**Who needs it and why**

Owners of home pools want the floor cleaned every day without brushing it, and with no electricity in the water. They need a suction pool cleaner. It hangs on a hose from the pool's filter pump, moves itself over the floor on that flow alone, and sends the dirt up the hose.

**What it must do**

- Run on 75 to 115 L/min, and withstand 0.8 bar of suction when its inlet is blocked.
- Travel at 1.5 m/min or more.
- Take in leaves, and grit up to 2 mm. When fully open, the way from its mouth to the hose passes 15 mm.
- Ride over drain covers and ledges 15 mm high, and come away from walls without marking them.
- Sink by itself and land upright.
- Run 800 hours a season, with wearing parts that last the season. Owners clear jams and renew those parts without tools.

**Size and mass**

- At most 480 mm wide across its travel.
- At most 350 mm high at the hose connection, for shallow ends.
- At most 1.4 kg without water.

**What it connects to**

- Standard 38 mm pool hose, 10 m long and 41 mm outside, with corrugations at 6 mm pitch and a push-on cuff.
- The hose must not wind up as the cleaner turns.
- Owners lift the cleaner by its hose, so the connection holds a 50 N pull.

**Where it lives**

- Chlorinated or salt water up to 35 °C, and full sun on the deck.
- Floors of tile, concrete, fibreglass or vinyl.

**Volume, cost and how we build**

- 30,000 a year.
- Factory cost of A$40 or less, hose excluded.
- We mould pool fittings. Our largest press closes with 400 t, and we have no plastic-welding machine.

---

### What the water can give

The corrugated hose has a bore of about 34.6 mm, or 940 mm². At 90 L/min the water moves at 0.0015 / 0.00094 = 1.6 m/s. Ten metres hold 9.4 kg, so the column carries 15 N·s. If something in the cleaner checks that flow, suction rises behind it. At 0.5 bar the pull along the hose is 0.05 × 940 = 47 N, less what the hose's own stiffness takes. That is enough to move a cleaner of about a kilogram, provided that its grip on the floor slackens at the same moment.

| Drive | At the brief's limits | Verdict |
|---|---|---|
| Turbine, gears and wheels | 1.5 m/min on 60 mm wheels is 8 rpm; from about 1,000 rpm that takes 125:1, or three gear stages in gritty water | Too many pieces for A$40 |
| Pulsing rubber tube | At 7 beats a second, 800 h is 20 million folds | Works, but the folding part is the one that fails |
| Hinged flapper | The same 20 million beats, as a swing of a few degrees on a pin | Chosen: one moving piece, easily renewed |

### A tube at 45 degrees

The tube carries the flapper, the swivel and the hose connection 413 mm up its axis. At 45° the top is 1 + (413 + 23.7) × 0.707 = 310 mm high. At 60° it would be 370 mm, over the limit. At 30° the connection would reach about 370 mm from the disc's axis instead of 309, with more weight overhanging the sole.

### The flapper and its seat

The blade is 126 mm long from pivot to tip and swings 7.5°. Its half-round lip strikes a flat land on the tube's back. At its top the lip is 32.2 mm wide in a passage of 33.5 mm, which leaves about 0.65 mm there on each side. A baffle on the hatch keeps the upper passage nearly shut, with 1.4 mm to the cross-bar. Flow under the lifted lip draws it down; suction on the raked face of the seated lip lifts it again. No spring is needed.

The shut flapper presents about 1,250 mm², so 0.8 bar loads its axle with 100 N. On a 22.6 mm span the 4 mm pin sees 100 × 22.6 / 8 / 6.28 = 45 MPa, which is easy for stainless steel. The hub snaps over the pin through a 3.2 mm mouth. Its ends are unequal, so it fits one way up only. The flapper wears and the pin stays.

### A hatch that also props the tube

Clearing jams calls for a large opening, 146 mm long, and this weakens the tube. At 0.8 bar a free flank 35 mm high and 3 mm thick would bend in by 0.08 × 35⁴ / (8 × 2,200 × 2.25) = 3 mm at its rim, and close on the blade, which has 1 mm. So the hatch has a lip inside each rim that holds the flanks apart along the rim's upper two thirds. Below that only the baffle's ends can prop them, and the bend there has still to be worked out. Each flank carries 0.08 × 146 × 35 = 409 N, and a propped cantilever puts 3/8 of that, about 150 N, on its prop.

The hatch clips onto a flatted pin and opens 38°. A thumb latch holds its other end. The latch's spring gives 0.54 N/mm, so it pushes with 2.7 N shut and 4.6 N drawn back.

### Grip, intake and ledges

A soft disc 430 mm across lies on the floor, and the head turns freely on it. Its 33 fingers bend up, and their tips clear the floor by 18 mm. A plain flat rim would butt against a 15 mm ledge. Fifty-five holes bleed the grip.

The disc covers about 0.094 m², so a 400 t press leaves 3,920 kN / 0.094 m² = 42 MPa for filling it. At the full 480 mm only 33 MPa would remain, which is little for a 3 mm sheet.

Water enters by eight channels under the foot's sole, 2.5 mm deep, and by a 53 × 7.5 mm window just above the disc. Together they open about 780 mm², so even 75 L/min enters at 1.6 m/s.

### Landing upright

The hollows flood through ports, so they need not be watertight. A 45 mm foam ball, on the side away from the bumper, gives 0.45 N of lift. A 154 g steel block low in the tube's toe adds 1.3 N under water. It sits 14 mm from the disc's axis, also away from the bumper, against the overhang of tube and bumper. I estimate that the flooded cleaner weighs 2.2 N, acting 48 mm from the axis on the bumper's side. The sole's radius is 56 mm.

### Swivel and hose

Suction pulls the spigot onto a washer in the bearing ring, so that is where it turns. At 0.8 bar, 66 N on 411 mm² is 0.16 MPa. A ring cemented to the spigot's tail carries the 50 N lift. The spigot tapers 1° and stretches the cuff slightly. The clear bore is 27 mm at its narrowest.

### Pieces and how they are made

With no welding machine, the body's halves are cemented. That rules out polypropylene, and sun rules out ABS. ASA bears both. Splitting the body down the middle opens tube, handle, arm and ball to one pair of mould halves.

| Piece | Material | Process |
|---|---|---|
| Body halves, neck, hatch, latch button and bolt, spigot, retaining ring | ASA | Injection moulded |
| Disc, foot | TPU, 80 Shore A | Injection moulded; undercuts stretch |
| Bumper, ball strip, hose sleeve | TPU, 95 Shore A | Injection moulded |
| Flapper | TPU, 64 Shore D | Injection moulded, keel cored by slots |
| Swivel nut, bearing ring | Acetal | Injection moulded; the nut's thread is 0.85 mm deep, so that it strips off its core |
| Thrust washer | HDPE | Injection moulded |
| Ballast | Stainless steel 304 | Sawn from stock bar |
| Latch spring | Stainless steel 316 | Coiled |
| Axle, float, hose | Stainless steel 316, foam, LDPE | Bought |

The halves' pins sit in one round hole and five slots, so a difference in shrinkage does not step the seam. A cast ballast would need its own tooling; bar needs two cuts.

### Assembly and service

1. Fit spring, bolt and button to the hatch.
2. Lay ballast, float, axle, ball strip and neck in one half, and cement on the other in a jig.
3. Slide on the bumper until its hook and pegs snap home.
4. Snap in the flapper, clip on the hatch fully open, and shut it.
5. Build the swivel aside and screw it on.
6. Stretch on the foot, then the disc. Push on the hose with its sleeve.

The owner opens the hatch to clear or renew the flapper, and stretches the disc off by hand. With the hose pulled off, the swivel unscrews by its ribbed nut, and spigot, washer and both rings come away with it. There are no screws, cables or motors.

### Check against the brief

| Target | Verdict |
|---|---|
| 75–115 L/min, 1.5 m/min | To be tested; I estimate 6 to 8 beats a second and 2.2 to 3.1 m/min |
| 0.8 bar blocked | To be tested; at 115 L/min a beat may briefly peak near 0.9 bar, so flanks, hatch and cemented seam must first be calculated for that peak and for fatigue over 20 million beats |
| Grit 2 mm | To be tested; the channels are 2.5 mm deep, so it fits through |
| Leaves | To be tested |
| 15 mm from mouth to hose | Met: 15.8 mm under the lip at its stops. The window that feeds the mouth is only 7.5 mm high, so stiff pieces above that stay outside |
| 15 mm ledges | Tips clear 18 mm; the climb is to be tested |
| Coming off walls unmarked | To be tested; bumper and sleeve are TPU |
| Sinks, lands upright | To be tested; I expect it to sink about 9° from level |
| 480 mm wide | Met: 430 mm |
| 350 mm high | Met: 310 mm |
| 1.4 kg | Met: 1.2 kg, estimated |
| One season's wear | To be tested |
| Service without tools | To be tested: flapper, disc and foot are made to come off by hand, but the forces are unproven. The swivel's washer is captive and can't be renewed alone, so the whole swivel is one spare that the owner unscrews by hand. It costs more than a washer, and the torque that frees its nut from the bumper's collar has to be tested |
| Hose doesn't wind up | To be tested; the swivel turns without limit, but suction presses on its washer |
| Hose holds 50 N | To be tested; I estimate that the cuff lets go at about 60 N |
| Standard 38 mm cuff | To be tried on bought hoses; the spigot grows from 37.6 mm near its tip to 38.6 mm at the cuff's mouth |
| Water and sun | To be tested; the 304 ballast may stain in salt water. It carries no load, but its rust could leave by the ports and mark the floor, so it has to become 316. Chlorine and sun attack acetal, so a grade for nut and bearing ring is still to be chosen |
| Tile, concrete, fibreglass, vinyl | To be tested on each, for grip, wear and marks |
| 30,000 a year, 400 t press, no welding | Joining met by cement. Volume isn't shown: it needs the moulds' cycle times and the number of clamping jigs; whether 400 t, or 42 MPa, fills the disc is to be tested |
| A$40 | Not costed; the single moving drive piece, snaps, stock bar and standard pin serve it, but pieces and assembly must be priced before release |

Travel is the main risk. It depends on how little stays open when the lip is seated, so extra leaks could leave the flapper beating with no travel. The seated lip also bends under suction, which may quicken the beat. The gaps at baffle and lip, and the lip's rake, must be tuned in a tank before the moulds are hardened. In a normal beat the lip lifts only an estimated 11 to 13 mm, so larger pieces may lodge until the hatch is opened.

design.py (build123d, millimetres) builds the pieces and their assembly, and ends with product, the parts list, where each made piece names the folder of its shop programs. Its other words: bodies: what moves as one, the first standing still; joins: how the copies of a body hold; joints: a tree, each at 0 in the pose drawn; after: joints that move first; holds_by: the pair that keeps a setting, or hand, or load; flexible: thin and springy; stops: copies that meet at the end of a range; springs: their two ends; order: each copy with the way it comes from, and how far; show: about six seconds of the product at work; yearly: how many are made in a year; spec: the ratings, loads, sizes and flows of such a product; turn: leaves its place by turning; lead: screwed in along its way. Part 1 of 2:

FILE: design.py
"""Suction pool cleaner with a single flapper.

The disc's axis is z. The tube leans toward +y, the way the cleaner travels; x is across.
s runs up the tube's axis, t square to it toward the hatch.
Corners of an outline are (u, v) or (u, v, radius).
"""
from functools import cache
from math import atan2, cos, degrees, radians, sin, tan

from build123d import *


# ---- Tube
LEAN = 45                           # of the tube above the floor
AXIS_Z = 1                          # where its axis meets the disc's
WALL = 3
DRAFT = 1
SHUT_OFF = 3                        # the lean of an opening's edge, where the mould's halves shut on each other
COVE, SHELL_COVE = 1.5, 1.2         # the radius of inside corners, in the tube and in the thinner shell
FRONT_T, FRONT_SLOPE = 57.5, 0.1    # the front face at s = 0, and its fall along s
SIDE_LEAN = 0.8                     # the flanks close in toward the front face
CROWN_R = 90
HALF_WIDTH = 20
BAY_END, BODY_END = 200, 315
TUBE_ROWS = [                       # s, half width, front face, its crown, corner radius
    (-45, HALF_WIDTH, FRONT_T + 45 * FRONT_SLOPE, 2.5, 4),
    (BAY_END, HALF_WIDTH, FRONT_T - BAY_END * FRONT_SLOPE, 2.5, 6),
    (260, 21.3, 31, 1.5, 13),
    (BODY_END, 22.5, 23, 0.4, 20)]
FLANGE_R, FLANGE_Z, FLANGE_THICK = 61, 31, 3.6
FLANGE_DRAFT, FLANGE_BLEND = 0.6, 1.5
MOUTH_BLUNT = 1                     # the height of the mouth's rear edge
BLEED_S, BLEED_D = 291, 4
FLANK_LINE, FLANK_LINE_T = (192, 304), 2        # a fine raised line on each flank, along s
SEAT_T, LAND_START, LAND_END = -15.6, 64, 250   # a flat land thickens the back's seam, and is the flapper's seat
TONGUE_START, TONGUE_WIDE, TONGUE_HIGH = 65, 1.4, 2     # in that land
CEMENT = 0.06                       # the gap that the solvent cement fills

# ---- Handle, ball and arm
SHELL = 2.5                         # their wall
BALL_AT, BALL_R = (-82, 140), 30.5
HANDLE_ROWS = [                     # y, crest's z, half width there, flare of the flanks, depth
    (-85, 165.5, 6, 0.05, 30), (-55, 177.5, 6, 0.05, 30), (-25, 187.5, 6, 0.06, 30), (5, 195, 6, 0.07, 30),
    (35, 200, 6, 0.1, 32), (65, 204, 6, 0.14, 37), (95, 207.5, 6, 0.19, 44), (122, 211, 5.5, 0.25, 44),
    (147, 215.5, 5, 0.34, 34), (168, 222, 4.3, 0.46, 24), (186, 230, 3.6, 0.56, 16), (203, 237, 3, 0.62, 10)]
GRIP_UNDERSIDE = [(-90, 145.5), (-10, 177, 260), (66, 185.5, 200), (99, 181, 14), (119, 156)]
HANDLE_BLEND, HANDLE_BLEND_S = 8, (197, 303)
ARM_ROWS = [                        # keel, top face, half width, keel's radius, edge radius
    ((-26, 42), (12, 69), 11.5, 2.5, 2.8), ((-41, 50.5), (-16, 74), 12.5, 3.5, 2.8), ((-57, 61), (-41, 80), 13, 5, 3),
    ((-73, 75), (-59, 89), 13, 7, 4), ((-86, 91), (-69, 100), 13, 9, 6), ((-96, 107), (-71, 112), 14, 11, 9),
    ((-103, 122), (-67, 126), 17.5, 14, 12)]
ARM_BLEND, BALL_BLENDS = 3, (8, 3)  # where the arm meets the tube, and where arm and handle meet the ball
STRIP_FROM, STRIP_TO = 100, 214     # round the ball, from +y toward +z
STRIP_HALF, STRIP_RISE = 3.6, 6
ROOT_HALF, ROOT_DEPTH = 1.5, 2.8    # its T root
ROOM_R, ROOM_SHIFT = 26.8, 1.2      # the room in the ball lies off centre, away from the root
FLOAT_D, FLOAT_SQUEEZE = 45, 0.2    # a foam ball between ribs
FLOAT_RIBS, BALL_PORTS = (20, 110), (62, 258)   # round the ball
# The first pin, at the neck, locates the halves in a round hole. The others lie in slots that point at it,
# and hold the seam flush however much the halves differ in shrinkage
PINS = [(195.5, 228.5), (113, 190), (35, 191), (-50, 73), (8.5, 55.5), (85, 47.5)]
PIN_D, PIN_LENGTH, PIN_BOSS_D = 3, 4, 6.5
PIN_SLIP = 0.5                      # each way, along a slot and along the tongue's groove

# ---- Ballast, in u and w as the hatch
# Low and ahead of the disc's axis, it offsets the overhang of tube and bumper: flooded, the cleaner
# weighs about 2.2 N, which acts 48 from the axis, within the sole; it sinks with its disc 9 degrees from level.
BALLAST_DEEP, BALLAST_WIDE = 15.875, 31.75      # 5/8 x 1 1/4 in flat bar
BALLAST_TOP, BALLAST_END, BALLAST_PLAY = -5.8, -7.3, 0.3
BALLAST_WALL, BALLAST_COVE = 3.5, 0.8           # the chamber's wall at its root, and the radius that clears the bar's edges
BALLAST_PIPS, BALLAST_CRUSH = [(-13, -17), (-13, -10), (-38, -12)], 0.04    # pips on each flank pinch it

# ---- Lug and ears on the tube's back, in s and t
LUG_HALF, LUG_T, LUG_S = 11, -42, (96, 118)
HOOK_AT, HOOK_D, HOOK_MOUTH, HOOK_HALF = (109, -33), 5, 4, 7    # the spine's foot snaps onto a pin in the lug
EAR = [(256, -10), (295, -52, 2), (314, -39, 14), (314.5, -10)]
EAR_FACE = [(-10, 18.5), (-52, 9)]  # t and x of the ears' sloping faces
EAR_GAP = [(250, -60), (322, -60), (322, -23), (250, -23)]     # between the two ears
EAR_CORING = [(258, -7), (270, -20.5), (311.5, -20.5), (311.5, -7)]     # from the passage, right through the rib of the neck's seat

# ---- Hatch and latch; u runs up the hatch, w out of it
HATCH_S, HATCH_LENGTH, HATCH_DEEP = 50, 146.2, 10
HATCH_GAP = 0.2
TAB_U, TAB_OUT = (7, 21), 23
LATCH_SLOT, LATCH_WIDE = (9, 35), 10
LATCH_TRAVEL, LATCH_BITE, NOSE_ANGLE = 3.5, 2, 30
BOLT_END, BOLT_TOP, BOLT_THICK = 36, -4.1, 2.8
HEAD_END, HEAD_WIDE, HEAD_THICK = 11, 14, 4.4         # of the bolt
LATCH_PEGS, LATCH_PEG_D = (22, 28), 3
SPRING_D, SPRING_WIRE, SPRING_COILS = 4.5, 0.45, 10
SPRING_FREE, SPRING_FITTED, SPRING_W = 21, 16, -5.9
GRIP_W = 0.1
RIM_LIP_U, RIM_LIP_W, RIM_LIP_THICK = (45, 138), -12.2, 1.8     # a lip inside each rim, from where the lifted blade clears it
RIM_LIP_EASE = (0.35, 25)                      # across and along its lower end, which so takes up the flank's load gradually
BAFFLE_U, BAFFLE_EDGE = (19.3, 21.5), -26.5    # its edge laps the seated cross-bar, and the head swings close behind it
BAFFLE_LEAD_IN = (2, 3)                        # across and along its ends
GUSSET_U, GUSSET_Y = 3, (9.4, 11.4)
GUIDE_W = BOLT_TOP - BOLT_THICK - 0.1          # the floor of the bolt's way through the baffle
HINGE_AT, HINGE_D, HINGE_FLATS = (152.5, 1.5), 4, 3   # a pin in the handle's root
CLIP_HALF, CLIP_WALL, CLIP_SNAP = 11, 1.3, 0.15       # the clip that wraps it
HINGE_PLAY = 0.12                                     # in the clip and at each of its cheeks
HATCH_SWING = 38                               # until it lies against the handle

# ---- Flapper; x runs from its pivot up the tube
# It is a free hammer, with no spring. The blade parts the bay into two passages that join again round its
# narrow root. The hatch's baffle keeps the upper one all but shut, and the lip opens and shuts the lower. The jet under
# the lifted lip draws the blade down; seated, the lip checks the flow, and the suction on its raked face lifts it again.
# The water under the blade lags behind the lip, which keeps the swing going. Each check pulls the cleaner toward its hose,
# and slackens the disc's grip at the same moment.
PIVOT_S, PIVOT_T, FLAP_TILT = 196, 14, 1.4
FLAP_LENGTH, FLAP_HALF, FLAP_THICK = 126, 15.7, 4.5
ROOT_LENGTH = 20                               # as narrow as the keel
KEEL_HALF, KEEL_DEEP = 8.5, (9, 3.5)
AXLE_D, AXLE_LENGTH, AXLE_BOSS_D = 4, 36, 8.4  # a stainless dowel pin
HUB_D, HUB_MOUTH, HUB_PLAY = 8.6, 3.2, 0.3     # the hub snaps onto it
HUB_RIGHT, HUB_LEFT = 9, 13                    # unequal, so that it fits one way up only
LIP_ROOT, LIP_RAKE, LIP_CENTRE_T = 8, 5.5, -0.7
LIP_HALF = 16.1                                # wider than the blade, it runs close to the flanks
SLOT_PITCH, SLOT_ROW, SLOT_SIZE, SLOT_FIRST = 9.5, 5, (6, 2), -107
CROSSBAR_HIGH = 9.5
FLAP_LIFT = 7.5                                # from its seat to the stops under the hatch
BEAT = 0.16                                    # seconds

# ---- Bumper, in y and z
WEB_HALF, STRAP_HALF = 3, 4
SPINE_BACK = [(95, 16.5, 2.5), (176, 48, 180), (252, 128, 200), (276, 220, 6)]
SPINE_FRONT = [(237, 200), (229, 142, 120), (172, 75, 130), (128, 58, 30)]
STRAP, SPRING_SLOT = 3.5, 2.5       # the strap along the spine's back, and the slot that lets it give
SLOT_SPANS = [(138, 270, 15, 127), (250, 285, 153, 219)]     # from and to, in y and in z
BOW_Z = 138.5                       # its underside
BOW_ROWS = [                        # inner edge, outer edge, height
    ((0, 209), (0, 247), 7.5), ((15, 202.5), (23, 234.5), 7), ((30, 189), (44, 211), 6.5), ((43, 168), (61, 181), 7),
    ((51.5, 146), (69.5, 150), 8), ((55.5, 124), (74, 124), 10), ((57.5, 107), (75.5, 106), 9), ((62.5, 96), (75.5, 96), 7), ((67, 91), (73.5, 91), 4.5)]
HUB_BLOCK_HALF, HUB_Y, HUB_Z = 9, (205, 243), (130, 148.5)
STUB_AT, STUB_D, STUB_FLANGE_D = (116, 143), 17, 19.5
STUB_END = 58
PEG_D, PEG_BARB, PEG_NOSE, PEG_SLIT = 7, 0.7, 2.4, 1.8      # each stub's split peg snaps through a hole in the flank
SHOE_HALF, SHOE_THICK = 8.5, 5      # the spine's foot flares onto the lug
COLLAR_R, COLLAR_BORE_R, COLLAR_TOP = 25, 21, 335
COLLAR_FLARE, COLLAR_FLANGE_R = 0.7, 19.6   # its bore widens upward from an inner flange

# ---- Neck, swivel and hose, in r and s
SHOULDER_R, SHOULDER_TOP = 24.7, 318
NECK_BORE_R, NECK_MOUTH_R, NECK_SEAT_R = 15, 17.8, 19.2
NECK_BOTTOM, NECK_TOP = 304, 339
NECK_GROOVE, NECK_GROOVE_R, NECK_KEY = (308, 311), 18, 6      # a rib of the body lies in it, between two keys
THREAD_D, THREAD_PITCH, THREAD_DEEP = 37, 4, 0.85     # a coarse moulded thread
THREAD_START, THREAD_TURNS, THREAD_PLAY = 325, 3, 0.15
THREAD_CREST, THREAD_BASE, THREAD_TAPER = 1, 2.6, 0.8
NUT_BOTTOM, NUT_STEP, NUT_TOP = 321, 349, 364.5
NUT_R, NUT_CUP_R, NUT_RIBS, NUT_RIB_HIGH = 20.7, 22.8, 36, 0.7
CUP_BORE_R = 20.5
RING_R, RING_TOP = 23.7, 367.7
WASHER_R, WASHER_THICK, WASHER_SUNK = 20, 1.2, 0.9
TAIL_R, TAIL_BORE_R, TAIL_END = 16, 13.5, 340
RUN, END_PLAY = 0.25, 0.8                             # of the spigot, on the radius and along it
RETAINER_R, RETAINER_BORE_R = 17.4, 15.1
GATE_FLAT = 0.6                                       # on the rims of washer and retaining ring: the gate's vestige lies within it
SPIGOT_FLANGE_S = RING_TOP - WASHER_SUNK + WASHER_THICK
CUFF_R, CUFF_GRIP = 19, 0.3                           # the cuff of a 38 mm pool hose, and the stretch at its mouth
SPIGOT_END, SPIGOT_TAPER, SPIGOT_BORE_R = 417, 1, 16.3
HOSE_R, HOSE_PITCH, HOSE_RIBS, HOSE_START = 20.5, 6, 22, 387
CUFF_END, CUFF_GROOVE = 404, 0.8                      # the first grooves are shallow
SLEEVE_R, SLEEVE_S = 23.7, (386, 413)

# ---- Foot and disc, in r and z
FOOT_R, FOOT_TOP, LIP_R, RING_BOTTOM = 64.5, 36.5, 49.5, 27
WAIST_R, GROOVE_R, GROOVE_Z = 55, 48, (5, 12)
SOLE_R, SOLE_THICK, MOUTH_R = 56, 5, 34
CHANNELS, CHANNEL_HALF, CHANNEL_DEEP = 8, 9, 2.5
FOOT_WALL = 2.3
WINDOW_HALF, WINDOW_Z = 26.5, (17.5, 25)
KEEPER_R, KEEPER_THICK = 61, 2.2
SHEET, FINGERS, SECTORS = 3, 33, 11
DISC_HUB_R, CONE_TOP, CONE_R = 58, 10, 112
ROOT_R, KNEE_R, TIP_R, TIP_Z = 164, 186, 215, 20.5
HOLE_RINGS = [(75, 0, 6), (110, 0, 5), (119, 1.5, 5), (140, 0.5, 5), (140, -0.5, 5)]    # radius, fingers round, diameter
DISC_TURN = -59

UP_TUBE = Vector(0, cos(radians(LEAN)), sin(radians(LEAN)))
FRONTWARD = Vector(0, -sin(radians(LEAN)), cos(radians(LEAN)))
ACROSS = Vector(1, 0, 0)
AXIS = Plane((0, 0, AXIS_Z), x_dir=-ACROSS, z_dir=UP_TUBE)      # y is t, z is s
FLANK = Plane((0, 0, AXIS_Z), x_dir=UP_TUBE, z_dir=ACROSS)      # x is s, y is t


def on_tube(s, t, x=0):
    return FLANK.from_local_coords((s, t, x))


UP_HATCH = (UP_TUBE - FRONTWARD * FRONT_SLOPE).normalized()
OUT_HATCH = ACROSS.cross(UP_HATCH)
HATCH = Plane(on_tube(HATCH_S, FRONT_T - HATCH_S * FRONT_SLOPE), x_dir=UP_HATCH, z_dir=OUT_HATCH)
HATCH_FLANK = Plane(HATCH.origin, x_dir=UP_HATCH, z_dir=ACROSS)
HINGE = Plane(HATCH_FLANK.from_local_coords(HINGE_AT), x_dir=UP_HATCH, z_dir=ACROSS)
FLAPPER = Plane(on_tube(PIVOT_S, PIVOT_T), x_dir=UP_TUBE.rotate(Axis.X, -FLAP_TILT), z_dir=FRONTWARD.rotate(Axis.X, -FLAP_TILT))
BALL = Plane((0, *BALL_AT), x_dir=(0, 1, 0), z_dir=ACROSS)
FLOAT = BALL.shift_origin(BALL.origin - BALL.x_dir.rotate(Axis.X, (STRIP_FROM + STRIP_TO) / 2) * ROOM_SHIFT)
SPRING = Plane(HATCH.from_local_coords((BOLT_END, 0, SPRING_W)), x_dir=ACROSS, z_dir=UP_HATCH)


def slope(angle):
    return tan(radians(angle))


def polar(r, angle):
    return r * cos(radians(angle)), r * sin(radians(angle))


def path(corners, closed=True):
    """Lines through the corners and arcs that round them; a radius that doesn't fit shrinks."""
    points, count = [Vector(c[0], c[1]) for c in corners], len(corners)
    sides = [points[(k + 1) % count] - points[k] for k in range(count)]
    turns = [radians(sides[k - 1].get_angle(sides[k])) for k in range(count)]
    wanted = [c[2] * tan(turn / 2) if len(c) > 2 else 0 for c, turn in zip(corners, turns)]
    fits = [min(1, 0.98 * sides[k].length / (wanted[k] + wanted[(k + 1) % count] + 1e-9)) for k in range(count)]
    edges, ends = [], []
    for k, point in enumerate(points):
        back, before, after = wanted[k] * min(fits[k - 1], fits[k]), sides[k - 1].normalized(), sides[k].normalized()
        ends.append((point - before * back, point + after * back))
        if k:
            edges.append(Edge.make_line(ends[k - 1][1], ends[k][0]))
        if back:
            edges.append(Edge.make_tangent_arc(ends[k][0], before, ends[k][1]))
    return edges + [Edge.make_line(ends[-1][1], ends[0][0])] * closed


def outline(corners, plane=Plane.XY):
    """A sketch through the corners, rounded where they have a radius."""
    with BuildSketch(plane) as shape:
        make_face(path(corners))
    return shape.sketch


def turned(corners):
    """A solid of revolution about z through corners (r, z)."""
    with BuildPart() as solid:
        revolve(outline(corners, Plane.XZ), Axis.Z)
    return solid.part


def prism(corners, plane, start, end, draft=DRAFT):
    """The outline at start along the plane's normal, drawn to end; it narrows on the way by the draft."""
    way = plane.z_dir * (1 if end > start else -1)
    face = outline(corners, plane.offset(start)).face()
    with BuildPart() as solid:
        extrude(face if face.normal_at().dot(way) > 0 else -face, amount=abs(end - start), taper=draft)
    return solid.part


def box(u0, u1, v0, v1, radius=0):
    return [(u0, v0, radius), (u1, v0, radius), (u1, v1, radius), (u0, v1, radius)]


def post(plane, at, diameter, start, end, draft=DRAFT):
    """A round pin or boss from start to end along the plane's normal, narrowing by the draft."""
    with BuildPart() as solid:
        for height, d in ((start, diameter), (end, diameter - 2 * abs(end - start) * slope(draft))):
            with BuildSketch(plane.offset(height)):
                with Locations(at):
                    Circle(d / 2)
        loft(ruled=True)
    return solid.part


# ---------------------------------------------------------------- Body

@cache
def tube(inset=0):
    """Round at the back, flat at the flanks and crowned in front; round at the neck."""
    with BuildPart() as solid:
        for s, half, front, crown, corner in TUBE_ROWS:
            half, front, corner = half - inset, front - inset, max(corner - inset, 1)
            shoulder = half - (front - crown) * slope(SIDE_LEAN)
            with BuildSketch(AXIS.offset(s)):
                with BuildLine():
                    add(path([(half, 0), (shoulder, front - crown, corner), (0, front + crown / 3.5, CROWN_R * (half - corner) / 18),
                              (-shoulder, front - crown, corner), (-half, 0)], closed=False))
                    ThreePointArc((-half, 0), (0, -half), (half, 0))
                make_face()
        loft(ruled=True)
    return solid.part


def handle(inset=0):
    """A round-topped fin from the ball to the neck, arched underneath."""
    sections = []
    for y, crest, half, flare, depth in HANDLE_ROWS[:-1] if inset else HANDLE_ROWS:
        foot, top = half + flare * depth - inset, half - inset
        sections.append(outline([(-foot, crest - depth), (foot, crest - depth), (top, crest - inset - 0.5, 0.8 * top),
                                 (0, crest - inset, top), (-top, crest - inset - 0.5, 0.8 * top)], Plane.XZ.offset(-y)))
    arch = [(y + inset * (y > 90), z + inset, *r) for y, z, *r in GRIP_UNDERSIDE]
    with BuildPart() as solid:
        loft(sections)
        extrude(outline(arch + [(90, 100), (-90, 100)], Plane.YZ.offset(-20)), amount=50, dir=(1, 0, 0.06), mode=Mode.SUBTRACT)
    return solid.part


def handle_blend():
    """The length of tube along which the handle's flank is blended into it."""
    with BuildPart() as root:
        for solid in (tube(), handle()):
            add(solid.split(AXIS.offset(HANDLE_BLEND_S[0])).split(AXIS.offset(HANDLE_BLEND_S[1]), Keep.BOTTOM))
        fillet([edge for edge in root.edges(Select.NEW) if edge.center().X > 0 and abs((edge % 0.5).dot(UP_TUBE)) > 0.8], HANDLE_BLEND)
    return root.part


def arm(inset=0):
    """From the foot of the tube up to the ball: a keeled section that grows round."""
    sections = []
    for keel, top, half, keel_r, edge_r in ARM_ROWS:
        keel, top = Vector(0, *keel), Vector(0, *top)
        plane = Plane(keel, x_dir=ACROSS, z_dir=ACROSS.cross(top - keel))
        high, half = (top - keel).length - inset, half - inset
        keel_r, edge_r = max(keel_r - inset, 1), max(edge_r - inset, 1)
        sections.append(outline([(0, inset, keel_r), (keel_r * 1.1, inset + 0.3, keel_r * 0.85), (half, high - 1.5, edge_r), (0, high, half),
                                 (-half, high - 1.5, edge_r), (-keel_r * 1.1, inset + 0.3, keel_r * 0.85)], plane))
    with BuildPart() as solid:
        loft(sections)
    return solid.part


def flange(play=0):
    """The round plate that the foot grips, thinner toward its sides."""
    fall, reach = 70 * slope(FLANGE_DRAFT), 70
    low, high = FLANGE_Z, FLANGE_Z + FLANGE_THICK
    with BuildPart() as solid:
        add(prism([(0, low), (reach, low + fall), (reach, high - fall), (0, high), (-reach, high - fall), (-reach, low + fall)], Plane.XZ, -reach, reach, 0))
        Cylinder(FLANGE_R + play, 2 * FOOT_TOP, mode=Mode.INTERSECT)
    return solid.part


def ear(corners, inset=0, draft=DRAFT):
    """All within the corners that lies under an ear's sloping face."""
    (t0, x0), (t1, x1) = EAR_FACE
    with BuildPart() as solid:
        add(prism(corners, FLANK, -1, 24, draft))
        split(bisect_by=Plane(on_tube(0, t0, x0 - inset), z_dir=ACROSS * (t0 - t1) - FRONTWARD * (x0 - x1)), keep=Keep.BOTTOM)
    return solid.part


def ear_room(corners, draft=DRAFT):
    """A hollow behind the ear, with coved corners."""
    with BuildPart() as room:
        add(ear(corners, WALL, draft))
        fillet(room.edges() - room.faces().sort_by(Axis.X)[0].edges(), COVE)
    return room.part


def ballast_outline(play=0):
    """Square at the upper end, mitred to the flange's plane at the lower."""
    low, high, end = BALLAST_TOP - BALLAST_DEEP - play, BALLAST_TOP + play, BALLAST_END + play
    start = lambda w: (FLANGE_Z + SHELL + BALLAST_PLAY - play - HATCH.origin.Z - w * OUT_HATCH.Z) / UP_HATCH.Z
    return [(start(low), low), (end, low), (end, high), (start(high), high)]


def mouth_edge():
    """It blunts the edge where the passage's round back runs out in the flange."""
    bore, level = HALF_WIDTH - WALL, FLANGE_Z + MOUTH_BLUNT
    with BuildPart() as cut:
        with BuildSketch(Plane.XY.offset(level + 0.2)):
            with Locations((0, (level - AXIS_Z) / slope(LEAN))):
                Ellipse(bore - 0.3, bore / sin(radians(LEAN)))
        extrude(amount=-3 * MOUTH_BLUNT)
    return cut.part


def ballast_block():
    """The corner of the passage that the ballast's chamber takes; its wall leads the flow past the latch, and leans at the mouth."""
    _, (end, low), _, (toe, _) = ballast_outline(BALLAST_PLAY + BALLAST_WALL)
    return prism([(toe - 40, low), (end, low, 4), (end, 3), (toe - 40, 3)], HATCH_FLANK, HALF_WIDTH - 2, -2, SHUT_OFF)


def ballast_chamber():
    deep = BALLAST_WIDE / 2 + BALLAST_PLAY
    heel, corner, top, toe = ballast_outline(BALLAST_PLAY + (deep + 1) * slope(0.6))
    beyond = Vector(*toe) + (Vector(*toe) - Vector(*heel)) * 0.3
    with BuildPart() as chamber:
        add(prism([heel, corner, (top[0], beyond.Y), (beyond.X, beyond.Y)], HATCH_FLANK, -1, deep, 0.6))
        fillet(chamber.edges().group_by(Axis.X)[-1], BALLAST_COVE)
        add(tube(WALL), mode=Mode.INTERSECT)
        add([post(HATCH_FLANK, at, 4, HALF_WIDTH - 2.5, BALLAST_WIDE / 2 - BALLAST_CRUSH, 35) for at in BALLAST_PIPS], mode=Mode.SUBTRACT)
    return chamber.part


def tube_half(s):
    """The tube's half width, which is also the depth of its back."""
    (s0, half0, *_), (s1, half1, *_) = next(pair for pair in zip(TUBE_ROWS, TUBE_ROWS[1:]) if s <= pair[1][0])
    return half0 + (half1 - half0) * (s - s0) / (s1 - s0)


def flank_line():
    with BuildPart() as line:
        for s in (FLANK_LINE[0], BAY_END, FLANK_LINE[1]):
            x, t = tube_half(s), FLANK_LINE_T
            add(outline([(1 - x, t - 0.8), (1 - x, t + 0.8), (-x - 0.25, t + 0.3), (-x - 0.25, t - 0.3)], AXIS.offset(s)))
        loft(ruled=True)
    return line.part


def hinge_pin():
    """Its flats pass the clip's mouth only when the hatch is fully open."""
    with BuildPart() as pin:
        add(post(HINGE, (0, 0), HINGE_D + 0.25, CLIP_HALF + 1, -1, 0.6))
        add(prism(box(-HINGE_FLATS / 2 - 0.125, HINGE_FLATS / 2 + 0.125, -HINGE_D, HINGE_D), HINGE, CLIP_HALF + 1, -1, 0.6), mode=Mode.INTERSECT)
    return pin.part


def hinge_pocket():
    """The hatch's clip swings in it, between close cheeks."""
    reach = HINGE_D / 2 + CLIP_WALL + 0.5
    return prism([(-reach, -9), (reach, -9), (reach, reach, reach - 0.1), (-reach, reach, reach - 0.1)], HINGE, -1, CLIP_HALF + HINGE_PLAY, 0.6)


def hinge_mouth():
    """The way from the hatch's opening into that pocket."""
    return prism(box(-9, -HINGE_D / 2 - 0.5, -9, 0.5 - HINGE_AT[1]), HINGE, -1, CLIP_HALF + HINGE_PLAY, SHUT_OFF)


def hatch_opening():
    with BuildPart() as opening:
        extrude(outline([(-0.6, 10), (0, -HATCH_DEEP), (HATCH_LENGTH, -HATCH_DEEP), (HATCH_LENGTH, 10)], HATCH_FLANK.offset(-1)), amount=30, taper=-0.6, dir=ACROSS)
    return opening.part


def catch_relief():
    """It breaks the edge of the bolt's catch with a step that leans, and runs on through the hatch's opening."""
    return prism(box(-0.85, HATCH_LENGTH, -9, -WALL - 0.35), HATCH_FLANK, -1, HEAD_WIDE / 2 + 0.5, SHUT_OFF)


def hook_pin():
    return post(FLANK, HOOK_AT, HOOK_D + 0.2, LUG_HALF - 1, -1, 0.6)


def hook_slot():
    """The slot in the lug that takes the spine's hook."""
    reach = HOOK_HALF + 0.45
    return prism(box(HOOK_AT[0] - reach, LUG_S[1] + 1, LUG_T - 1, HOOK_AT[1] + reach), FLANK, -1, WEB_HALF + 0.2, SHUT_OFF)


def lug_outline(inset=0):
    (low, high), back = LUG_S, LUG_T + inset
    front = -HALF_WIDTH if inset else -8
    low += inset * slope(22.5)
    return [(low - (front - back), front), (low, back, 3 - inset), (high - inset, back, 3 - inset), (high - inset, front)]


def strip_root(play=0):
    """The T root of the ball strip, about z."""
    neck, head, low = ROOT_HALF + play, ROOT_HALF + 1.2 + play, BALL_R - ROOT_DEPTH - play
    under = BALL_R - ROOT_DEPTH / 2 + play
    section = [(low, -head + 0.1), (under, -head), (under, -neck), (BALL_R + 1, -neck), (BALL_R + 1.2, 0), (BALL_R + 1, neck), (under, neck), (under, head), (low, head - 0.1)]
    with BuildPart() as solid:
        revolve(outline(section, Plane.XZ.rotated((0, 0, STRIP_FROM + 12 - play * 3))), Axis.Z, STRIP_TO - STRIP_FROM - 24 + play * 6)
    return solid.part


@cache
def body_skin():
    """The outside of the right half."""
    with BuildPart() as skin:
        add(tube())
        split(bisect_by=Plane((0, 0, FLANGE_Z), z_dir=(-slope(FLANGE_DRAFT), 0, 1)))
        add(flange())
        fillet([edge for edge in skin.edges(Select.NEW) if edge.center().Z > FLANGE_Z + FLANGE_THICK / 2], FLANGE_BLEND)
        add(arm())
        fillet(skin.edges(Select.NEW), ARM_BLEND)
        add(handle())
        with Locations(BALL.rotated((0, 90, 90))):
            Sphere(BALL_R)
        to_arm, to_handle = ([edge for edge in skin.edges(Select.NEW) if (edge.center().Z > BALL_AT[1]) == above] for above in (False, True))
        fillet(to_arm, BALL_BLENDS[0])
        fillet(to_handle, BALL_BLENDS[1])
        add(handle_blend())
        add(ear(EAR))
        with BuildPart() as lug:
            add(prism(lug_outline(), FLANK, -1, LUG_HALF))
            fillet(lug.edges().group_by(Axis.X)[-1], 2)
        add(flank_line())
        add(hatch_opening(), mode=Mode.SUBTRACT)
        # The hole for the stub's peg
        add(post(Plane.YZ, STUB_AT, PEG_D + 0.1, HALF_WIDTH + 1, HALF_WIDTH - WALL - 1), mode=Mode.SUBTRACT)
        split(bisect_by=Plane.YZ)
    return skin.part


def neck_seat():
    """The bore for the neck's foot, about z; its rib leaves room for the neck's keys."""
    low, high = NECK_GROOVE
    with BuildPart() as seat:
        add(turned([(0, NECK_BOTTOM), (NECK_SEAT_R, NECK_BOTTOM + 0.3), (NECK_SEAT_R, low), (NECK_GROOVE_R, low + 0.3), (NECK_GROOVE_R, high - 0.3), (NECK_SEAT_R, high),
                    (NECK_SEAT_R, BODY_END - 0.8), (SHOULDER_R, BODY_END + 0.2), (0, BODY_END + 0.2)]))
        with BuildPart():
            add(prism(box(-NECK_KEY / 2 - 0.1, NECK_KEY / 2 + 0.1, low - 0.5, high + 0.5), Plane.YZ, 2 - NECK_GROOVE_R, -SHOULDER_R))
            add(post(Plane.XY, (0, 0), 2 * NECK_SEAT_R, NECK_BOTTOM, BODY_END, 0), mode=Mode.INTERSECT)
    return seat.part


@cache
def body_room():
    """The hollows of the right half, all open toward the parting plane."""
    with BuildPart() as passage:
        add(tube(WALL))
        split(bisect_by=Plane.YZ.offset(-1))
        add(ballast_block(), mode=Mode.SUBTRACT)
        fillet([edge for edge in passage.edges(Select.NEW) if edge.center().X > BALLAST_WIDE / 2], COVE)
        split(bisect_by=Plane(on_tube(NECK_BOTTOM + 1, 0), z_dir=UP_TUBE + ACROSS * 0.03), keep=Keep.BOTTOM)
        add([AXIS.location * neck_seat(), mouth_edge()])
        # The land along the seam, which rises just inside the mouth; and the catch of the bolt
        top = SEAT_T + 0.1
        land = [(LAND_START - 6, -25), (LAND_START - 6, -19), (LAND_START, top), (BAY_END, top), (LAND_END, top + HALF_WIDTH - tube_half(LAND_END)), (LAND_END + 10, -19), (LAND_END + 10, -25)]
        add(prism(land, FLANK, 9, -1, 0.6), mode=Mode.SUBTRACT)
        add(prism([(-6, -2), (-6, BOLT_TOP - 0.05), (0.5, BOLT_TOP - 0.05), (0.5, -2)], HATCH_FLANK, HALF_WIDTH - 2, -1, 0.6), mode=Mode.SUBTRACT)
    with BuildPart() as ball_room:
        with Locations(FLOAT.rotated((0, 90, 90))):
            Sphere(ROOM_R)
        for angle in FLOAT_RIBS:
            add(prism(box(-BALL_R, BALL_R, -0.9, 0.9), FLOAT.rotated((angle, 0, 0)), BALL_R - 2, 6, 0.6), mode=Mode.SUBTRACT)
        with Locations(FLOAT.rotated((0, 90, 90))):
            Sphere(FLOAT_D / 2 - FLOAT_SQUEEZE)
    with BuildPart() as limbs:
        add([handle(SHELL), arm(SHELL)])
        split(bisect_by=Plane.YZ.offset(-1))
        # Walls part them from the passage, the hinge and the ball; the handle ends in the bleed hole
        face = [(s, front - crown / 2) for s, _, front, crown, _ in TUBE_ROWS[:-1]]
        add(prism(face + [(BLEED_S - 4.5, 26.5), (BLEED_S + 14, 45), (BODY_END, 45), (BODY_END, -20), (face[0][0], -20)], FLANK, HALF_WIDTH, -1), mode=Mode.SUBTRACT)
        # Coves join the handle's flank to its underside and to the tube
        flank = limbs.faces().filter_by(lambda wall: wall.center().X > 0).sort_by(SortBy.AREA)[-1]
        fillet([edge for edge in flank.edges().sort_by(SortBy.LENGTH)[:-1] if HANDLE_ROWS[0][0] + 1 < edge.center().Y and edge.length > 5], SHELL_COVE)
        add(post(Plane.YZ, BALL_AT, 2 * BALL_R, HALF_WIDTH, -1), mode=Mode.SUBTRACT)
        add(prism(box(-6, 6.3, -8, 6.3, 5), HINGE, HALF_WIDTH, -1), mode=Mode.SUBTRACT)
    with BuildPart() as lug_room:
        add(prism([corner[:2] for corner in lug_outline(SHELL)], FLANK, -1, LUG_HALF - SHELL))
        fillet(lug_room.edges() - lug_room.faces().sort_by(Axis.X)[0].edges(), SHELL_COVE)
        add(hook_slot())
        add(hook_pin(), mode=Mode.SUBTRACT)
    with BuildPart() as room:
        add([passage.part, ballast_chamber(), ball_room.part, limbs.part, lug_room.part, ear_room(EAR_GAP, SHUT_OFF), ear_room(EAR_CORING), BALL.location * strip_root(0.1)])
        add([hinge_pocket(), hinge_mouth(), catch_relief()])
        add([hinge_pin(), *(post(Plane.YZ, at, PIN_BOSS_D + 0.5, HALF_WIDTH - 2, -1) for at in PINS)], mode=Mode.SUBTRACT)
        # Chamber, arm, ball and handle flood and drain through ports, and their air leaves by the bleed hole
        add(post(Plane.XY, (0, on_tube(BLEED_S, 31).Y), BLEED_D, 240, 215, 0))
        for y, top, bottom in ((135, 192, 175), (-27, 55, 45), (-39, 36, 29)):
            add(post(Plane.XY, (0, y), BLEED_D, top, bottom, 0))
        for angle in BALL_PORTS:
            add(post(Plane(BALL.origin, z_dir=(0, *polar(1, angle))), (0, 0), BLEED_D, FLOAT_D / 2 + 1, BALL_R + 2, 0))
    return room.part


def tongue(play=0, slip=0):
    """The outline of the tongue in the middle of the land."""
    half = TONGUE_WIDE / 2 + play
    middle = [(s, (SEAT_T - HALF_WIDTH) / 2 + HALF_WIDTH - tube_half(s)) for s in (TONGUE_START - slip, BAY_END, LAND_END + slip)]
    return [(s, t - half) for s, t in middle] + [(s, t + half) for s, t in reversed(middle)]


def fittings(left):
    """What stands on one half alone, drawn as it would on the right: the boss of the flapper's axle, and on the left the pins and the tongue."""
    face = (HUB_LEFT if left else HUB_RIGHT) + HUB_PLAY
    with BuildPart() as solid:
        if left:
            for at in PINS:
                add(post(Plane.YZ, at, PIN_D, 0, -PIN_LENGTH))
            chamfer(solid.edges().group_by(Axis.X)[0], 0.4)
            add(prism(tongue(), FLANK, 0, -TONGUE_HIGH))
        add(post(FLANK, (PIVOT_S, PIVOT_T), AXLE_BOSS_D + 0.2, HALF_WIDTH - 2, face))
    return solid.part


def pin_slot(at):
    """It points at the first pin."""
    wide, (y, z) = PIN_D + 2 * CEMENT, PINS[0]
    with BuildPart() as slot:
        with BuildSketch(Plane.YZ.offset(-1)):
            with Locations(at):
                SlotCenterToCenter(2 * PIN_SLIP, wide, rotation=degrees(atan2(z - at[1], y - at[0])))
        extrude(amount=PIN_LENGTH + 1.5, taper=DRAFT)
    return slot.part


def sockets(left):
    """The hole that the axle is pressed into, with its lead-in; and on the right the pins' hole and slots, and the groove."""
    face, at = (HUB_LEFT if left else HUB_RIGHT) + HUB_PLAY, (PIVOT_S, PIVOT_T)
    with BuildPart() as solid:
        add(post(FLANK, at, AXLE_D - 0.05, face, AXLE_LENGTH / 2 + 0.2, 0))
        add(post(FLANK, at, AXLE_D + 0.7, face, face + 0.5, 45))
        if not left:
            add([post(Plane.YZ, PINS[0], PIN_D + 2 * CEMENT, -1, PIN_LENGTH + 0.5), *(pin_slot(at) for at in PINS[1:])])
            add(prism(tongue(CEMENT + 0.02, PIN_SLIP), FLANK, -1, TONGUE_HIGH + 0.15))
    return solid.part


@cache
def half_shell():
    with BuildPart() as shell:
        add(body_skin())
        add(body_room(), mode=Mode.SUBTRACT)
    return shell.part


def make_body_right():
    # The seam down the middle, where the two halves are cemented
    with BuildPart() as half:
        add([half_shell(), fittings(left=False)])
        add(sockets(left=False), mode=Mode.SUBTRACT)
    return half.part


def make_body_left():
    with BuildPart() as half:
        add([half_shell(), fittings(left=True)])
        add(sockets(left=True), mode=Mode.SUBTRACT)
        mirror(about=Plane.YZ, mode=Mode.REPLACE)
    return half.part


def make_ballast():
    with BuildPart() as slug:
        extrude(outline(ballast_outline()), amount=BALLAST_WIDE / 2, both=True)
    return slug.part


def make_float():
    with BuildPart() as ball:
        Sphere(FLOAT_D / 2)
    return ball.part


def make_ball_strip():
    middle, span = (STRIP_FROM + STRIP_TO) / 2, STRIP_TO - STRIP_FROM
    with BuildPart() as strip:
        with BuildSketch():
            with BuildLine():
                ThreePointArc(polar(BALL_R + 2.5, STRIP_FROM), polar(BALL_R + STRIP_RISE, middle), polar(BALL_R + 2.5, STRIP_TO))
                Polyline(polar(BALL_R + 2.5, STRIP_TO), (0, 0), polar(BALL_R + 2.5, STRIP_FROM))
            make_face()
            fillet(vertices().sort_by_distance((0, 0, 0))[1:], 3)
        extrude(amount=STRIP_HALF, both=True)
        fillet(strip.edges().filter_by(Plane.XY), 2.4)
        Sphere(BALL_R, mode=Mode.SUBTRACT)
        add(strip_root())
    return strip.part


# ---------------------------------------------------------------- Hatch and latch

def latch_slot(play=0, short=0):
    """Square below, round above."""
    half, (start, end) = LATCH_WIDE / 2 - play, LATCH_SLOT
    return [(start, -half, 0.5), (end - short, -half, half - 0.1), (end - short, half, half - 0.1), (start, half, 0.5)]


def hatch_skin():
    length, deep = HATCH_LENGTH - HATCH_GAP, HATCH_DEEP + 0.1
    with BuildPart() as skin:
        add(HATCH.location.inverse() * tube())
        add(prism([(HATCH_GAP, -deep), (length, -deep), (length - 0.15, 2), (HATCH_GAP + 0.15, 2)], Plane.XZ, -25, 25, 0), mode=Mode.INTERSECT)
        for side in (1, -1):
            add(prism(box(*TAB_U, *sorted((side * (HALF_WIDTH - 2), side * TAB_OUT)), 1.5), Plane.XY, -deep, -deep + 5.5, 3))
        # The bar that guards the latch, and the flat for the emblem
        add(prism([(0.6, -2), (LATCH_SLOT[0] - 1.5, -2), (LATCH_SLOT[0] - 2.5, 2, 1.5), (1, 2, 1.5)], Plane.XZ, -7.5, 7.5, 0))
        add(prism(box(63, 117, -12, 12), Plane.XY, 2, -0.8, 0), mode=Mode.SUBTRACT)
    return skin.part


def rim_reliefs():
    """At each end of the hatch, the inner edges of its flanks lean out toward the rim."""
    reliefs = []
    for u0, u1 in ((-2, 1), (HATCH_LENGTH - 1, HATCH_LENGTH + 2)):
        t = FRONT_T - (HATCH_S + u0) * FRONT_SLOPE - HATCH_DEEP
        half = HALF_WIDTH - WALL - t * slope(SIDE_LEAN) + 0.3
        reliefs.append(prism(box(u0, u1, -half, half), Plane.XY, -HATCH_DEEP - 1, -6.5, SHUT_OFF))
    return reliefs


def across(side, a, b):
    return sorted((side * a, side * b))


def baffle():
    """A wall across the hatch. It shuts the passage over the flapper's head, and its bevelled ends lead the hatch in."""
    (front, back), (bevel, bevel_high), inside, rim = BAFFLE_U, BAFFLE_LEAD_IN, HALF_WIDTH - WALL - 0.7, -HATCH_DEEP - 0.1
    side = [(inside - 3, -3), (inside + 1.2, -5), (inside + 1.1, rim), (inside, rim), (inside - 0.15, BAFFLE_EDGE + bevel_high), (inside - bevel, BAFFLE_EDGE)]
    with BuildPart() as wall:
        add(prism(side + [(-y, w) for y, w in reversed(side)], Plane.YZ, front - 1, back + 2, 0))
        add(prism([(front - 0.3, -2), (back + 0.7, -2), (back, BAFFLE_EDGE), (front, BAFFLE_EDGE)], Plane.XZ, -HALF_WIDTH, HALF_WIDTH, 0), mode=Mode.INTERSECT)
        # Two ramps brace it, and carry leaves over its edge
        for way in (1, -1):
            with BuildPart():
                add(prism(box(GUSSET_U, front + 1, *across(way, *GUSSET_Y)), Plane.XY, -2.5, BAFFLE_EDGE, 0.6))
                split(bisect_by=Plane((front, 0, BAFFLE_EDGE + 0.5), z_dir=(-BAFFLE_EDGE - 6, 0, front - GUSSET_U)))
    return wall.part

def rim_lip(side):
    """It locates the hatch, and holds the flank out against the suction along the upper two thirds of the rim."""
    (start, end), (ease, run), inside, rim = RIM_LIP_U, RIM_LIP_EASE, HALF_WIDTH - WALL - 0.7, -HATCH_DEEP - 0.1
    back = inside - RIM_LIP_THICK
    with BuildPart() as lip:
        for u, face in ((start, inside - ease), (start + run, inside), (end, inside)):
            section = [(back - 0.1, -4.9, SHELL_COVE), (back - 3, -4), (inside, -4), (inside + 1.2, -5), (inside + 1.1, rim),
                       (face, rim), (face - 0.02, rim - 0.9), (face - 0.9, RIM_LIP_W), (back, RIM_LIP_W)]
            add(outline([(side * y, w, *radius) for y, w, *radius in section], Plane.YZ.offset(u)))
        loft(ruled=True)
        add(prism(box(start, end, -HALF_WIDTH, HALF_WIDTH), Plane.XY, -2.5, RIM_LIP_W - 1, 0.6), mode=Mode.INTERSECT)
    return lip.part


def hatch_ribs():
    """What stands on the underside of the hatch."""
    guide, seat = LATCH_WIDE / 2 + 0.3, BOLT_END + SPRING_FITTED
    rim, under_spring = -HATCH_DEEP - 0.1, SPRING_W - SPRING_D / 2 - 0.1
    lifted = FLAPPER.location * Rot(0, FLAP_LIFT, 0) * Pos(0, 0, CROSSBAR_HIGH)
    with BuildPart() as ribs:
        # The land that the bolt slides on, which ends short of the spring; and the spring's seat
        add(prism(box(0.6, BOLT_END - 0.3, -GUSSET_Y[0] - 0.5, GUSSET_Y[0] + 0.5), Plane.XY, -2, BOLT_TOP + 0.1, 0))
        add(prism(box(seat - 0.05, seat + 2, -5, 5), Plane.XY, -2, under_spring, 0.6))
        add(baffle())
        # Four ribs stop the lifted cross-bar; the inner two also guide the bolt
        with BuildPart():
            for side in (1, -1):
                for edges_y in ((guide, guide + 2), GUSSET_Y):
                    add(prism(box(BAFFLE_U[1] - 0.3, BOLT_END, *across(side, *edges_y)), Plane.XY, -2.5, rim, 0.6))
            split(bisect_by=Plane(HATCH.location.inverse() * lifted))
        for side in (1, -1):
            # The cheeks of the spring
            add(prism(box(BOLT_END + LATCH_TRAVEL + 1, seat + 1, *across(side, SPRING_D / 2 + 0.3, 4.6)), Plane.XY, -2, under_spring, 0.6))
            add(rim_lip(side))
    return ribs.part


def hatch_clip():
    """A gooseneck under the handle's root, and a clip that wraps three quarters of the hinge pin; about the pin."""
    bore, mouth, end = HINGE_D + HINGE_PLAY, (HINGE_FLATS - CLIP_SNAP) / 2, HATCH_LENGTH - HATCH_GAP - HINGE_AT[0]
    neck = [(end - 4, -3.5), (end - 0.3, -3.5), (-3.2, -5.8, 0.8), (-0.6, -2.6), (1.5, -2.6), (-2.2, -8.6, 3), (end - 4, -6.4)]
    way_in = [(0, -mouth), (2.2, -mouth), (4.5, -mouth - 1.3), (4.5, mouth + 1.3), (2.2, mouth), (0, mouth)]
    with BuildPart() as clip:
        add([post(Plane.XZ, (0, 0), bore + 2 * CLIP_WALL, 0, CLIP_HALF, 0.6), prism(neck, Plane.XZ, 0, CLIP_HALF, 0.6)])
        add(post(Plane.XZ, (0, 0), bore, 0, CLIP_HALF, -0.6), mode=Mode.SUBTRACT)
        add(prism(way_in, Plane.XZ.rotated((0, -90 - HATCH_SWING, 0)), 0, CLIP_HALF, -0.6), mode=Mode.SUBTRACT)
        mirror(about=Plane.XZ)
    return clip.part


def latch_way():
    """The button's slot, which runs on through the baffle for the bolt."""
    return prism(latch_slot(), Plane.XY, GUIDE_W, 1, -0.6)


def make_hatch():
    with BuildPart() as hatch:
        add(hatch_skin())
        add([HATCH.location.inverse() * tube(WALL), *rim_reliefs()], mode=Mode.SUBTRACT)
        add(hatch_ribs())
        add(latch_way(), mode=Mode.SUBTRACT)
        with Locations((HINGE_AT[0], 0, HINGE_AT[1])):
            add(hatch_clip())
    return hatch.part


def make_latch_button():
    start = LATCH_SLOT[0]
    with BuildPart() as button:
        # The thumb grip, wider than the slot
        add(prism([(start, GRIP_W), (start + 11, GRIP_W), (start + 9, 3.5, 1), (start + 5, 4.2, 1.5), (start + 0.3, 2.2, 1)], Plane.XZ, -7, 7, 0))
        add(prism(box(start - 2, start + 13, -6.2, 6.2), Plane.XY, GRIP_W, 5, 3), mode=Mode.INTERSECT)
        add(prism(latch_slot(0.15, LATCH_TRAVEL), Plane.XY, GRIP_W, BOLT_TOP, 0.6))
        # Cored from below, with pegs for the bolt
        add(prism(box(start + 2.2, start + 8.5, -2.8, 2.8, 1), Plane.XY, BOLT_TOP, 1.2), mode=Mode.SUBTRACT)
        for u in LATCH_PEGS:
            add(post(Plane.XY, (u, 0), LATCH_PEG_D, BOLT_TOP, BOLT_TOP - BOLT_THICK + 0.3))
        chamfer(button.edges().group_by(Axis.Z)[0], 0.3)
    return button.part


def make_latch_bolt():
    low, head, stem = BOLT_TOP - BOLT_THICK, HEAD_WIDE / 2, LATCH_WIDE / 2 - 0.2
    with BuildPart() as bolt:
        add(prism(box(-LATCH_BITE, HEAD_END, -head, head), Plane.XY, BOLT_TOP, BOLT_TOP - HEAD_THICK, 0.6))
        add(prism(box(HEAD_END - 1, BOLT_END, -stem, stem), Plane.XY, BOLT_TOP, low, 0.6))
        # The nose is ramped below, so that the hatch clicks shut
        split(bisect_by=Plane((-LATCH_BITE, 0, BOLT_TOP - 0.5), z_dir=(1, 0, slope(NOSE_ANGLE))))
        # The spring sits on a peg
        add(prism([(BOLT_END - 1, -1.3), (BOLT_END + 8, -1.3), (BOLT_END + 9, -0.7), (BOLT_END + 9, 0.7), (BOLT_END + 8, 1.3), (BOLT_END - 1, 1.3)], Plane.XY, SPRING_W - 1, SPRING_W + 1, 0))
        for u in LATCH_PEGS:
            add(post(Plane.XY, (u, 0), LATCH_PEG_D + 0.1, BOLT_TOP, low), mode=Mode.SUBTRACT)
    return bolt.part


def make_latch_spring():
    with BuildPart() as spring:
        with BuildSketch():
            Circle(SPRING_D / 2)
            Circle(SPRING_D / 2 - SPRING_WIRE, mode=Mode.SUBTRACT)
        extrude(amount=SPRING_FITTED)
    return spring.part


# ---------------------------------------------------------------- Flapper

def keel_plane(inset):
    """The keel's underside, which is deepest toward the tip."""
    return Plane((0, 0, inset - KEEL_DEEP[1]), z_dir=((KEEL_DEEP[1] - KEEL_DEEP[0]) / FLAP_LENGTH, 0, 1))


def flapper_slots():
    """Three staggered rows; they end blind, in the keel."""
    with BuildPart() as slots:
        with BuildSketch(Plane.XY.offset(FLAP_THICK)):
            with Locations([(SLOT_FIRST + k * SLOT_PITCH, y) for k in range(10) for y in (-SLOT_ROW, SLOT_ROW)]):
                SlotOverall(*SLOT_SIZE)
            with Locations([(SLOT_FIRST + (k + 0.7) * SLOT_PITCH, 0) for k in range(7)]):
                SlotOverall(*SLOT_SIZE)
            with Locations((SLOT_FIRST + 8.2 * SLOT_PITCH, 0)):
                SlotOverall(SLOT_SIZE[0] + SLOT_PITCH, SLOT_SIZE[1])
            with Locations((SLOT_FIRST - 2, 0)):
                SlotOverall(SLOT_SIZE[1] + 0.6, SLOT_SIZE[1])
        extrude(amount=-15, taper=0.6)
        split(bisect_by=keel_plane(2.5))
    return slots.part


def hub_bore(reach=0):
    """The hub's bore, and its mouth, which faces up the tube: the flow presses the closed side onto the axle."""
    mouth, middle = HUB_MOUTH / 2, (HUB_RIGHT - HUB_LEFT) / 2
    way_in = [(0, -mouth), (2, -mouth), (5, -mouth - 1.4), (5, mouth + 1.4), (2, mouth), (0, mouth)]
    ends = []
    for way in (1, -1):
        with BuildPart() as end:
            add(post(Plane.XZ, (0, 0), AXLE_D + 0.15, middle, middle + way * (FLAP_HALF + reach), -0.6))
            add(prism(way_in, Plane.XZ, middle, middle + way * (FLAP_HALF + reach), -0.6))
        ends.append(end.part)
    return ends


def make_flapper():
    tip, waist = -FLAP_LENGTH, -ROOT_LENGTH
    level = lambda t: FLAPPER.to_local_coords(on_tube(PIVOT_S + tip, t)).Z
    with BuildPart() as flapper:
        # The keel, which the slots core out
        add(prism(box(tip + 13, -2, -KEEL_HALF, KEEL_HALF, 2), Plane.XY, 0, -12, 2))
        split(bisect_by=keel_plane(0))
        side = [(tip, FLAP_HALF), (waist, FLAP_HALF, 2), (waist, KEEL_HALF, 2), (-1, KEEL_HALF)]
        add(prism([(x, -y, *r) for x, y, *r in side] + side[::-1], Plane.XY, 0, FLAP_THICK))
        # The cross-bar
        with BuildPart():
            add(prism([(tip + 0.1, 2), (tip + 14, 2), (tip + 7, 5.5, 6), (tip + 6, CROSSBAR_HIGH, 1.2), (tip + 0.2, CROSSBAR_HIGH, 1.2)], Plane.XZ, -FLAP_HALF, FLAP_HALF, 0))
            add(prism(box(tip - 2, tip + 20, -FLAP_HALF + 0.2, FLAP_HALF - 0.2), Plane.XY, 0, 12), mode=Mode.INTERSECT)
        # The half-round lip, whose flat strikes the seat. Its face is raked a little more than the swing, so that the suction biases it open
        with BuildPart():
            half, deep = LIP_HALF, level(LIP_CENTRE_T - LIP_HALF)
            add(prism([(-half, 1), (-half + 0.35, deep, half), (half - 0.35, deep, half), (half, 1)], Plane.YZ, tip, tip + LIP_ROOT + 1, 0))
            add(prism([(tip + 0.1, 0), (tip + LIP_ROOT, 0), (tip + LIP_ROOT - 0.6, deep - 1), (tip + LIP_RAKE, deep - 1), (tip + 0.6, deep / 3, 60)], Plane.XZ, -20, 20, 0), mode=Mode.INTERSECT)
            split(bisect_by=Plane(FLAPPER.location.inverse() * Plane(on_tube(0, SEAT_T + 0.05), z_dir=FRONTWARD).location))
        with BuildPart():
            add(prism(box(tip + LIP_ROOT - 2, tip + 16, -2.2, 2.2), Plane.XY, 1, deep, 1))
            split(bisect_by=Plane((tip + 16, 0, 1 - KEEL_DEEP[0]), z_dir=(-2, 0, 1)))
        # The hub is the wearing part of the pivot
        add(post(Plane.XZ, (0, 0), HUB_D, -HUB_LEFT, HUB_RIGHT, 0))
        add([flapper_slots(), *hub_bore()], mode=Mode.SUBTRACT)
    return flapper.part


def make_axle():
    # ISO 2338 4 x 36
    with BuildPart() as pin:
        Cylinder(AXLE_D / 2, AXLE_LENGTH, align=(Align.CENTER, Align.CENTER, Align.MIN))
        chamfer(pin.edges().filter_by(GeomType.CIRCLE), 0.4)
    return pin.part


# ---------------------------------------------------------------- Bumper

def bow(inset=0):
    """The right arm of the bow, highest near its inner edge; with an inset, its coring."""
    inner_edge = Edge.make_spline([(*inner, high) for inner, _, high in BOW_ROWS])
    outer_edge = Edge.make_spline([(*outer, 0) for _, outer, _ in BOW_ROWS])
    sections = []
    for k in range(2, 13) if inset else range(21):
        inner, outer = inner_edge @ (k / 20), outer_edge @ (k / 20)
        high, way = inner.Z - inset, Vector(outer.X - inner.X, outer.Y - inner.Y)
        wide, low = way.length - inset, -1 if inset else 0
        plane = Plane((inner.X, inner.Y, BOW_Z), x_dir=way, z_dir=way.cross(Vector(0, 0, 1)))
        sections.append(outline([(inset, low), (wide, low), (wide - 0.3, high * 0.5, high * 0.35), ((wide + inset) / 2, high, wide * 0.8), (inset + 0.4, high, high * 0.3)], plane))
    with BuildPart() as solid:
        loft(sections)
    return solid.part


def spine_back(inset):
    """The spine's back, moved in by so much, and closed well in front of it."""
    with BuildSketch() as shape:
        add(outline([(60, 3.5)] + SPINE_BACK[1:-1] + [(286, 258), (60, 258)]))
        offset(amount=-inset, kind=Kind.INTERSECTION)
    return shape.sketch


def stub_side(way=1):
    """One side of the right stub and its barbed peg, seen from above."""
    outer = HALF_WIDTH - FLANK.to_local_coords(Vector(0, *STUB_AT)).Y * slope(SIDE_LEAN) + 0.1
    inner, barb = outer - WALL - 0.15, PEG_D + 2 * PEG_BARB
    steps = [(inner - PEG_NOSE, PEG_D - 1.4), (inner - 0.6, barb), (inner, barb), (inner, PEG_D - 0.1), (outer, PEG_D - 0.1),
             (outer, STUB_FLANGE_D), (HALF_WIDTH + 2.5, STUB_FLANGE_D - 0.3), (HALF_WIDTH + 4.5, STUB_D), (STUB_END, STUB_D - 2), (STUB_END + 9, 7)]
    return [(x, STUB_AT[0] + way * d / 2) for x, d in steps]


def peg_slit():
    """It widens both ways from the peg's axis."""
    (y, z), tip = STUB_AT, stub_side()[0][0]
    slit = box(tip - 1, tip + PEG_NOSE + WALL - 0.3, y - PEG_SLIT / 2, y + PEG_SLIT / 2)
    return [prism(slit, Plane.XY, z + way * PEG_D, z, 0.6) for way in (1, -1)]


def stub_coring():
    """The channel under the stub, which steps down into the bow."""
    (y, z), cores = STUB_AT, []
    for half, roof, start, end in ((STUB_D / 2 - 4.5, z + 4, HALF_WIDTH + 4, STUB_END - 3), (STUB_D / 2 - 5.2, z + 1, STUB_END - 5, STUB_END + 11)):
        with BuildPart() as core:
            add(prism([(y - half - 0.3, z - 12), (y + half + 0.3, z - 12), (y + half, roof, half), (y - half, roof, half)], Plane.YZ, start, end, 0))
            add(prism(box(start - 0.01, end + 0.01, y - 10, y + 10), Plane.XY, z - 12, z + 10), mode=Mode.INTERSECT)
        cores.append(core.part)
    return cores


def spine_hook():
    """It slides down into the lug's slot, and snaps onto the pin."""
    (s, t), mouth = HOOK_AT, HOOK_MOUTH / 2
    tip, top = s - HOOK_HALF, t + HOOK_HALF
    with BuildPart() as hook:
        add(prism([(tip, LUG_T - 2), (LUG_S[1] + 2, LUG_T - 2), (LUG_S[1] + 2, top), (tip, top, 1.5), (tip, t + mouth + 1.2), (s - 3, t + mouth), (s, t + mouth),
                   (s, t - mouth), (s - 3, t - mouth), (tip, t - mouth - 1.2)], FLANK, 0, WEB_HALF, 2))
        add(post(FLANK, HOOK_AT, HOOK_D + 0.1, 0, WEB_HALF, -2), mode=Mode.SUBTRACT)
    return hook.part


def spine_shoe():
    """A saddle on the lug's top and back, which blends into the web."""
    top, back, (low, _) = LUG_S[1] + 0.3, LUG_T - 0.3, LUG_S
    with BuildPart() as shoe:
        for x, thick, gap in ((0, SHOE_THICK + 3, 0.05), (SHOE_HALF, SHOE_THICK - 3, 0.3)):
            add(outline([(top + gap, -HALF_WIDTH - 2.5 - gap), (top + gap, back - gap), (low + 1 + 20 * gap, back - gap), (low + 1 + 20 * gap, back - thick / 2 - 0.5),
                         (top + thick, back - thick, thick), (top + thick / 2 + 0.5, -HALF_WIDTH - 2.5 - gap)], FLANK.offset(x)))
        loft(ruled=True)
    return shoe.part


def bumper_half():
    side = lambda s, t: (on_tube(s, t).Y, on_tube(s, t).Z)
    lug_top, lug_back = LUG_S[1] + 0.3, LUG_T - 0.3
    fork = [(113, 66, 6), side(lug_top, -HALF_WIDTH - 2), side(lug_top, lug_back), (*side(LUG_S[0] - 1, lug_back), 4)]
    head = [(272, 231, 4), side(COLLAR_TOP + 1, -COLLAR_R - 1), side(COLLAR_TOP - 4, -COLLAR_R + 2), side(SHOULDER_TOP + 1, -COLLAR_R + 2), side(SHOULDER_TOP + 0.5, -COLLAR_R - 1)]
    spine, (y, z) = SPINE_BACK + head + SPINE_FRONT + fork, STUB_AT
    with BuildSketch(Plane.YZ) as slots:
        add(spine_back(STRAP))
        add(spine_back(STRAP + SPRING_SLOT), mode=Mode.SUBTRACT)
        add([outline(box(*span)) for span in SLOT_SPANS], mode=Mode.INTERSECT)
    with BuildPart() as half:
        # The spine: a strap on the back of a web, which forks over the lug
        add(prism(spine, Plane.YZ, 0, STRAP_HALF, 2))
        extrude(Plane.YZ.offset(WEB_HALF) * spine_back(STRAP + 1), amount=STRAP_HALF, mode=Mode.SUBTRACT)
        extrude(slots.sketch, amount=STRAP_HALF, mode=Mode.SUBTRACT)
        add([spine_shoe(), spine_hook()])
        # The hub, with a gusset above and below it
        (front, back), (low, high), wide = HUB_Y, HUB_Z, HUB_BLOCK_HALF
        with BuildPart():
            add(prism([(0, low), (wide - 0.4, low + 0.2), (wide, BOW_Z), (wide, high - 0.3), (0, high)], Plane.XZ, -front, -back, 0))
            add(prism([(0, front), (wide + 1, front), (wide + 1, back - 9), (0, back)], Plane.XY, low, high, 0), mode=Mode.INTERSECT)
        loft([outline([(0, 228), (wide - 1, 229), (wide - 1, 232), (0, 242)], Plane.XY.offset(high - 1)),
              outline([(0, 237), (2, 238), (2, 240), (0, 241)], Plane.XY.offset(high + 18))])
        loft([outline([(0, 216), (wide - 2, 223), (wide - 2, 226), (0, 236)], Plane.XY.offset(low + 1)),
              outline([(0, 217), (2, 218), (2, 220), (0, 221)], Plane.XY.offset(low - 16))])
        add(bow())
        revolve(outline(stub_side() + [(stub_side()[-1][0], y), (stub_side()[0][0], y)], Plane.XY.offset(z)), Axis((0, y, z), ACROSS))
        # Cored from below
        add([bow(WALL), *stub_coring(), *peg_slit()], mode=Mode.SUBTRACT)
    return half.part
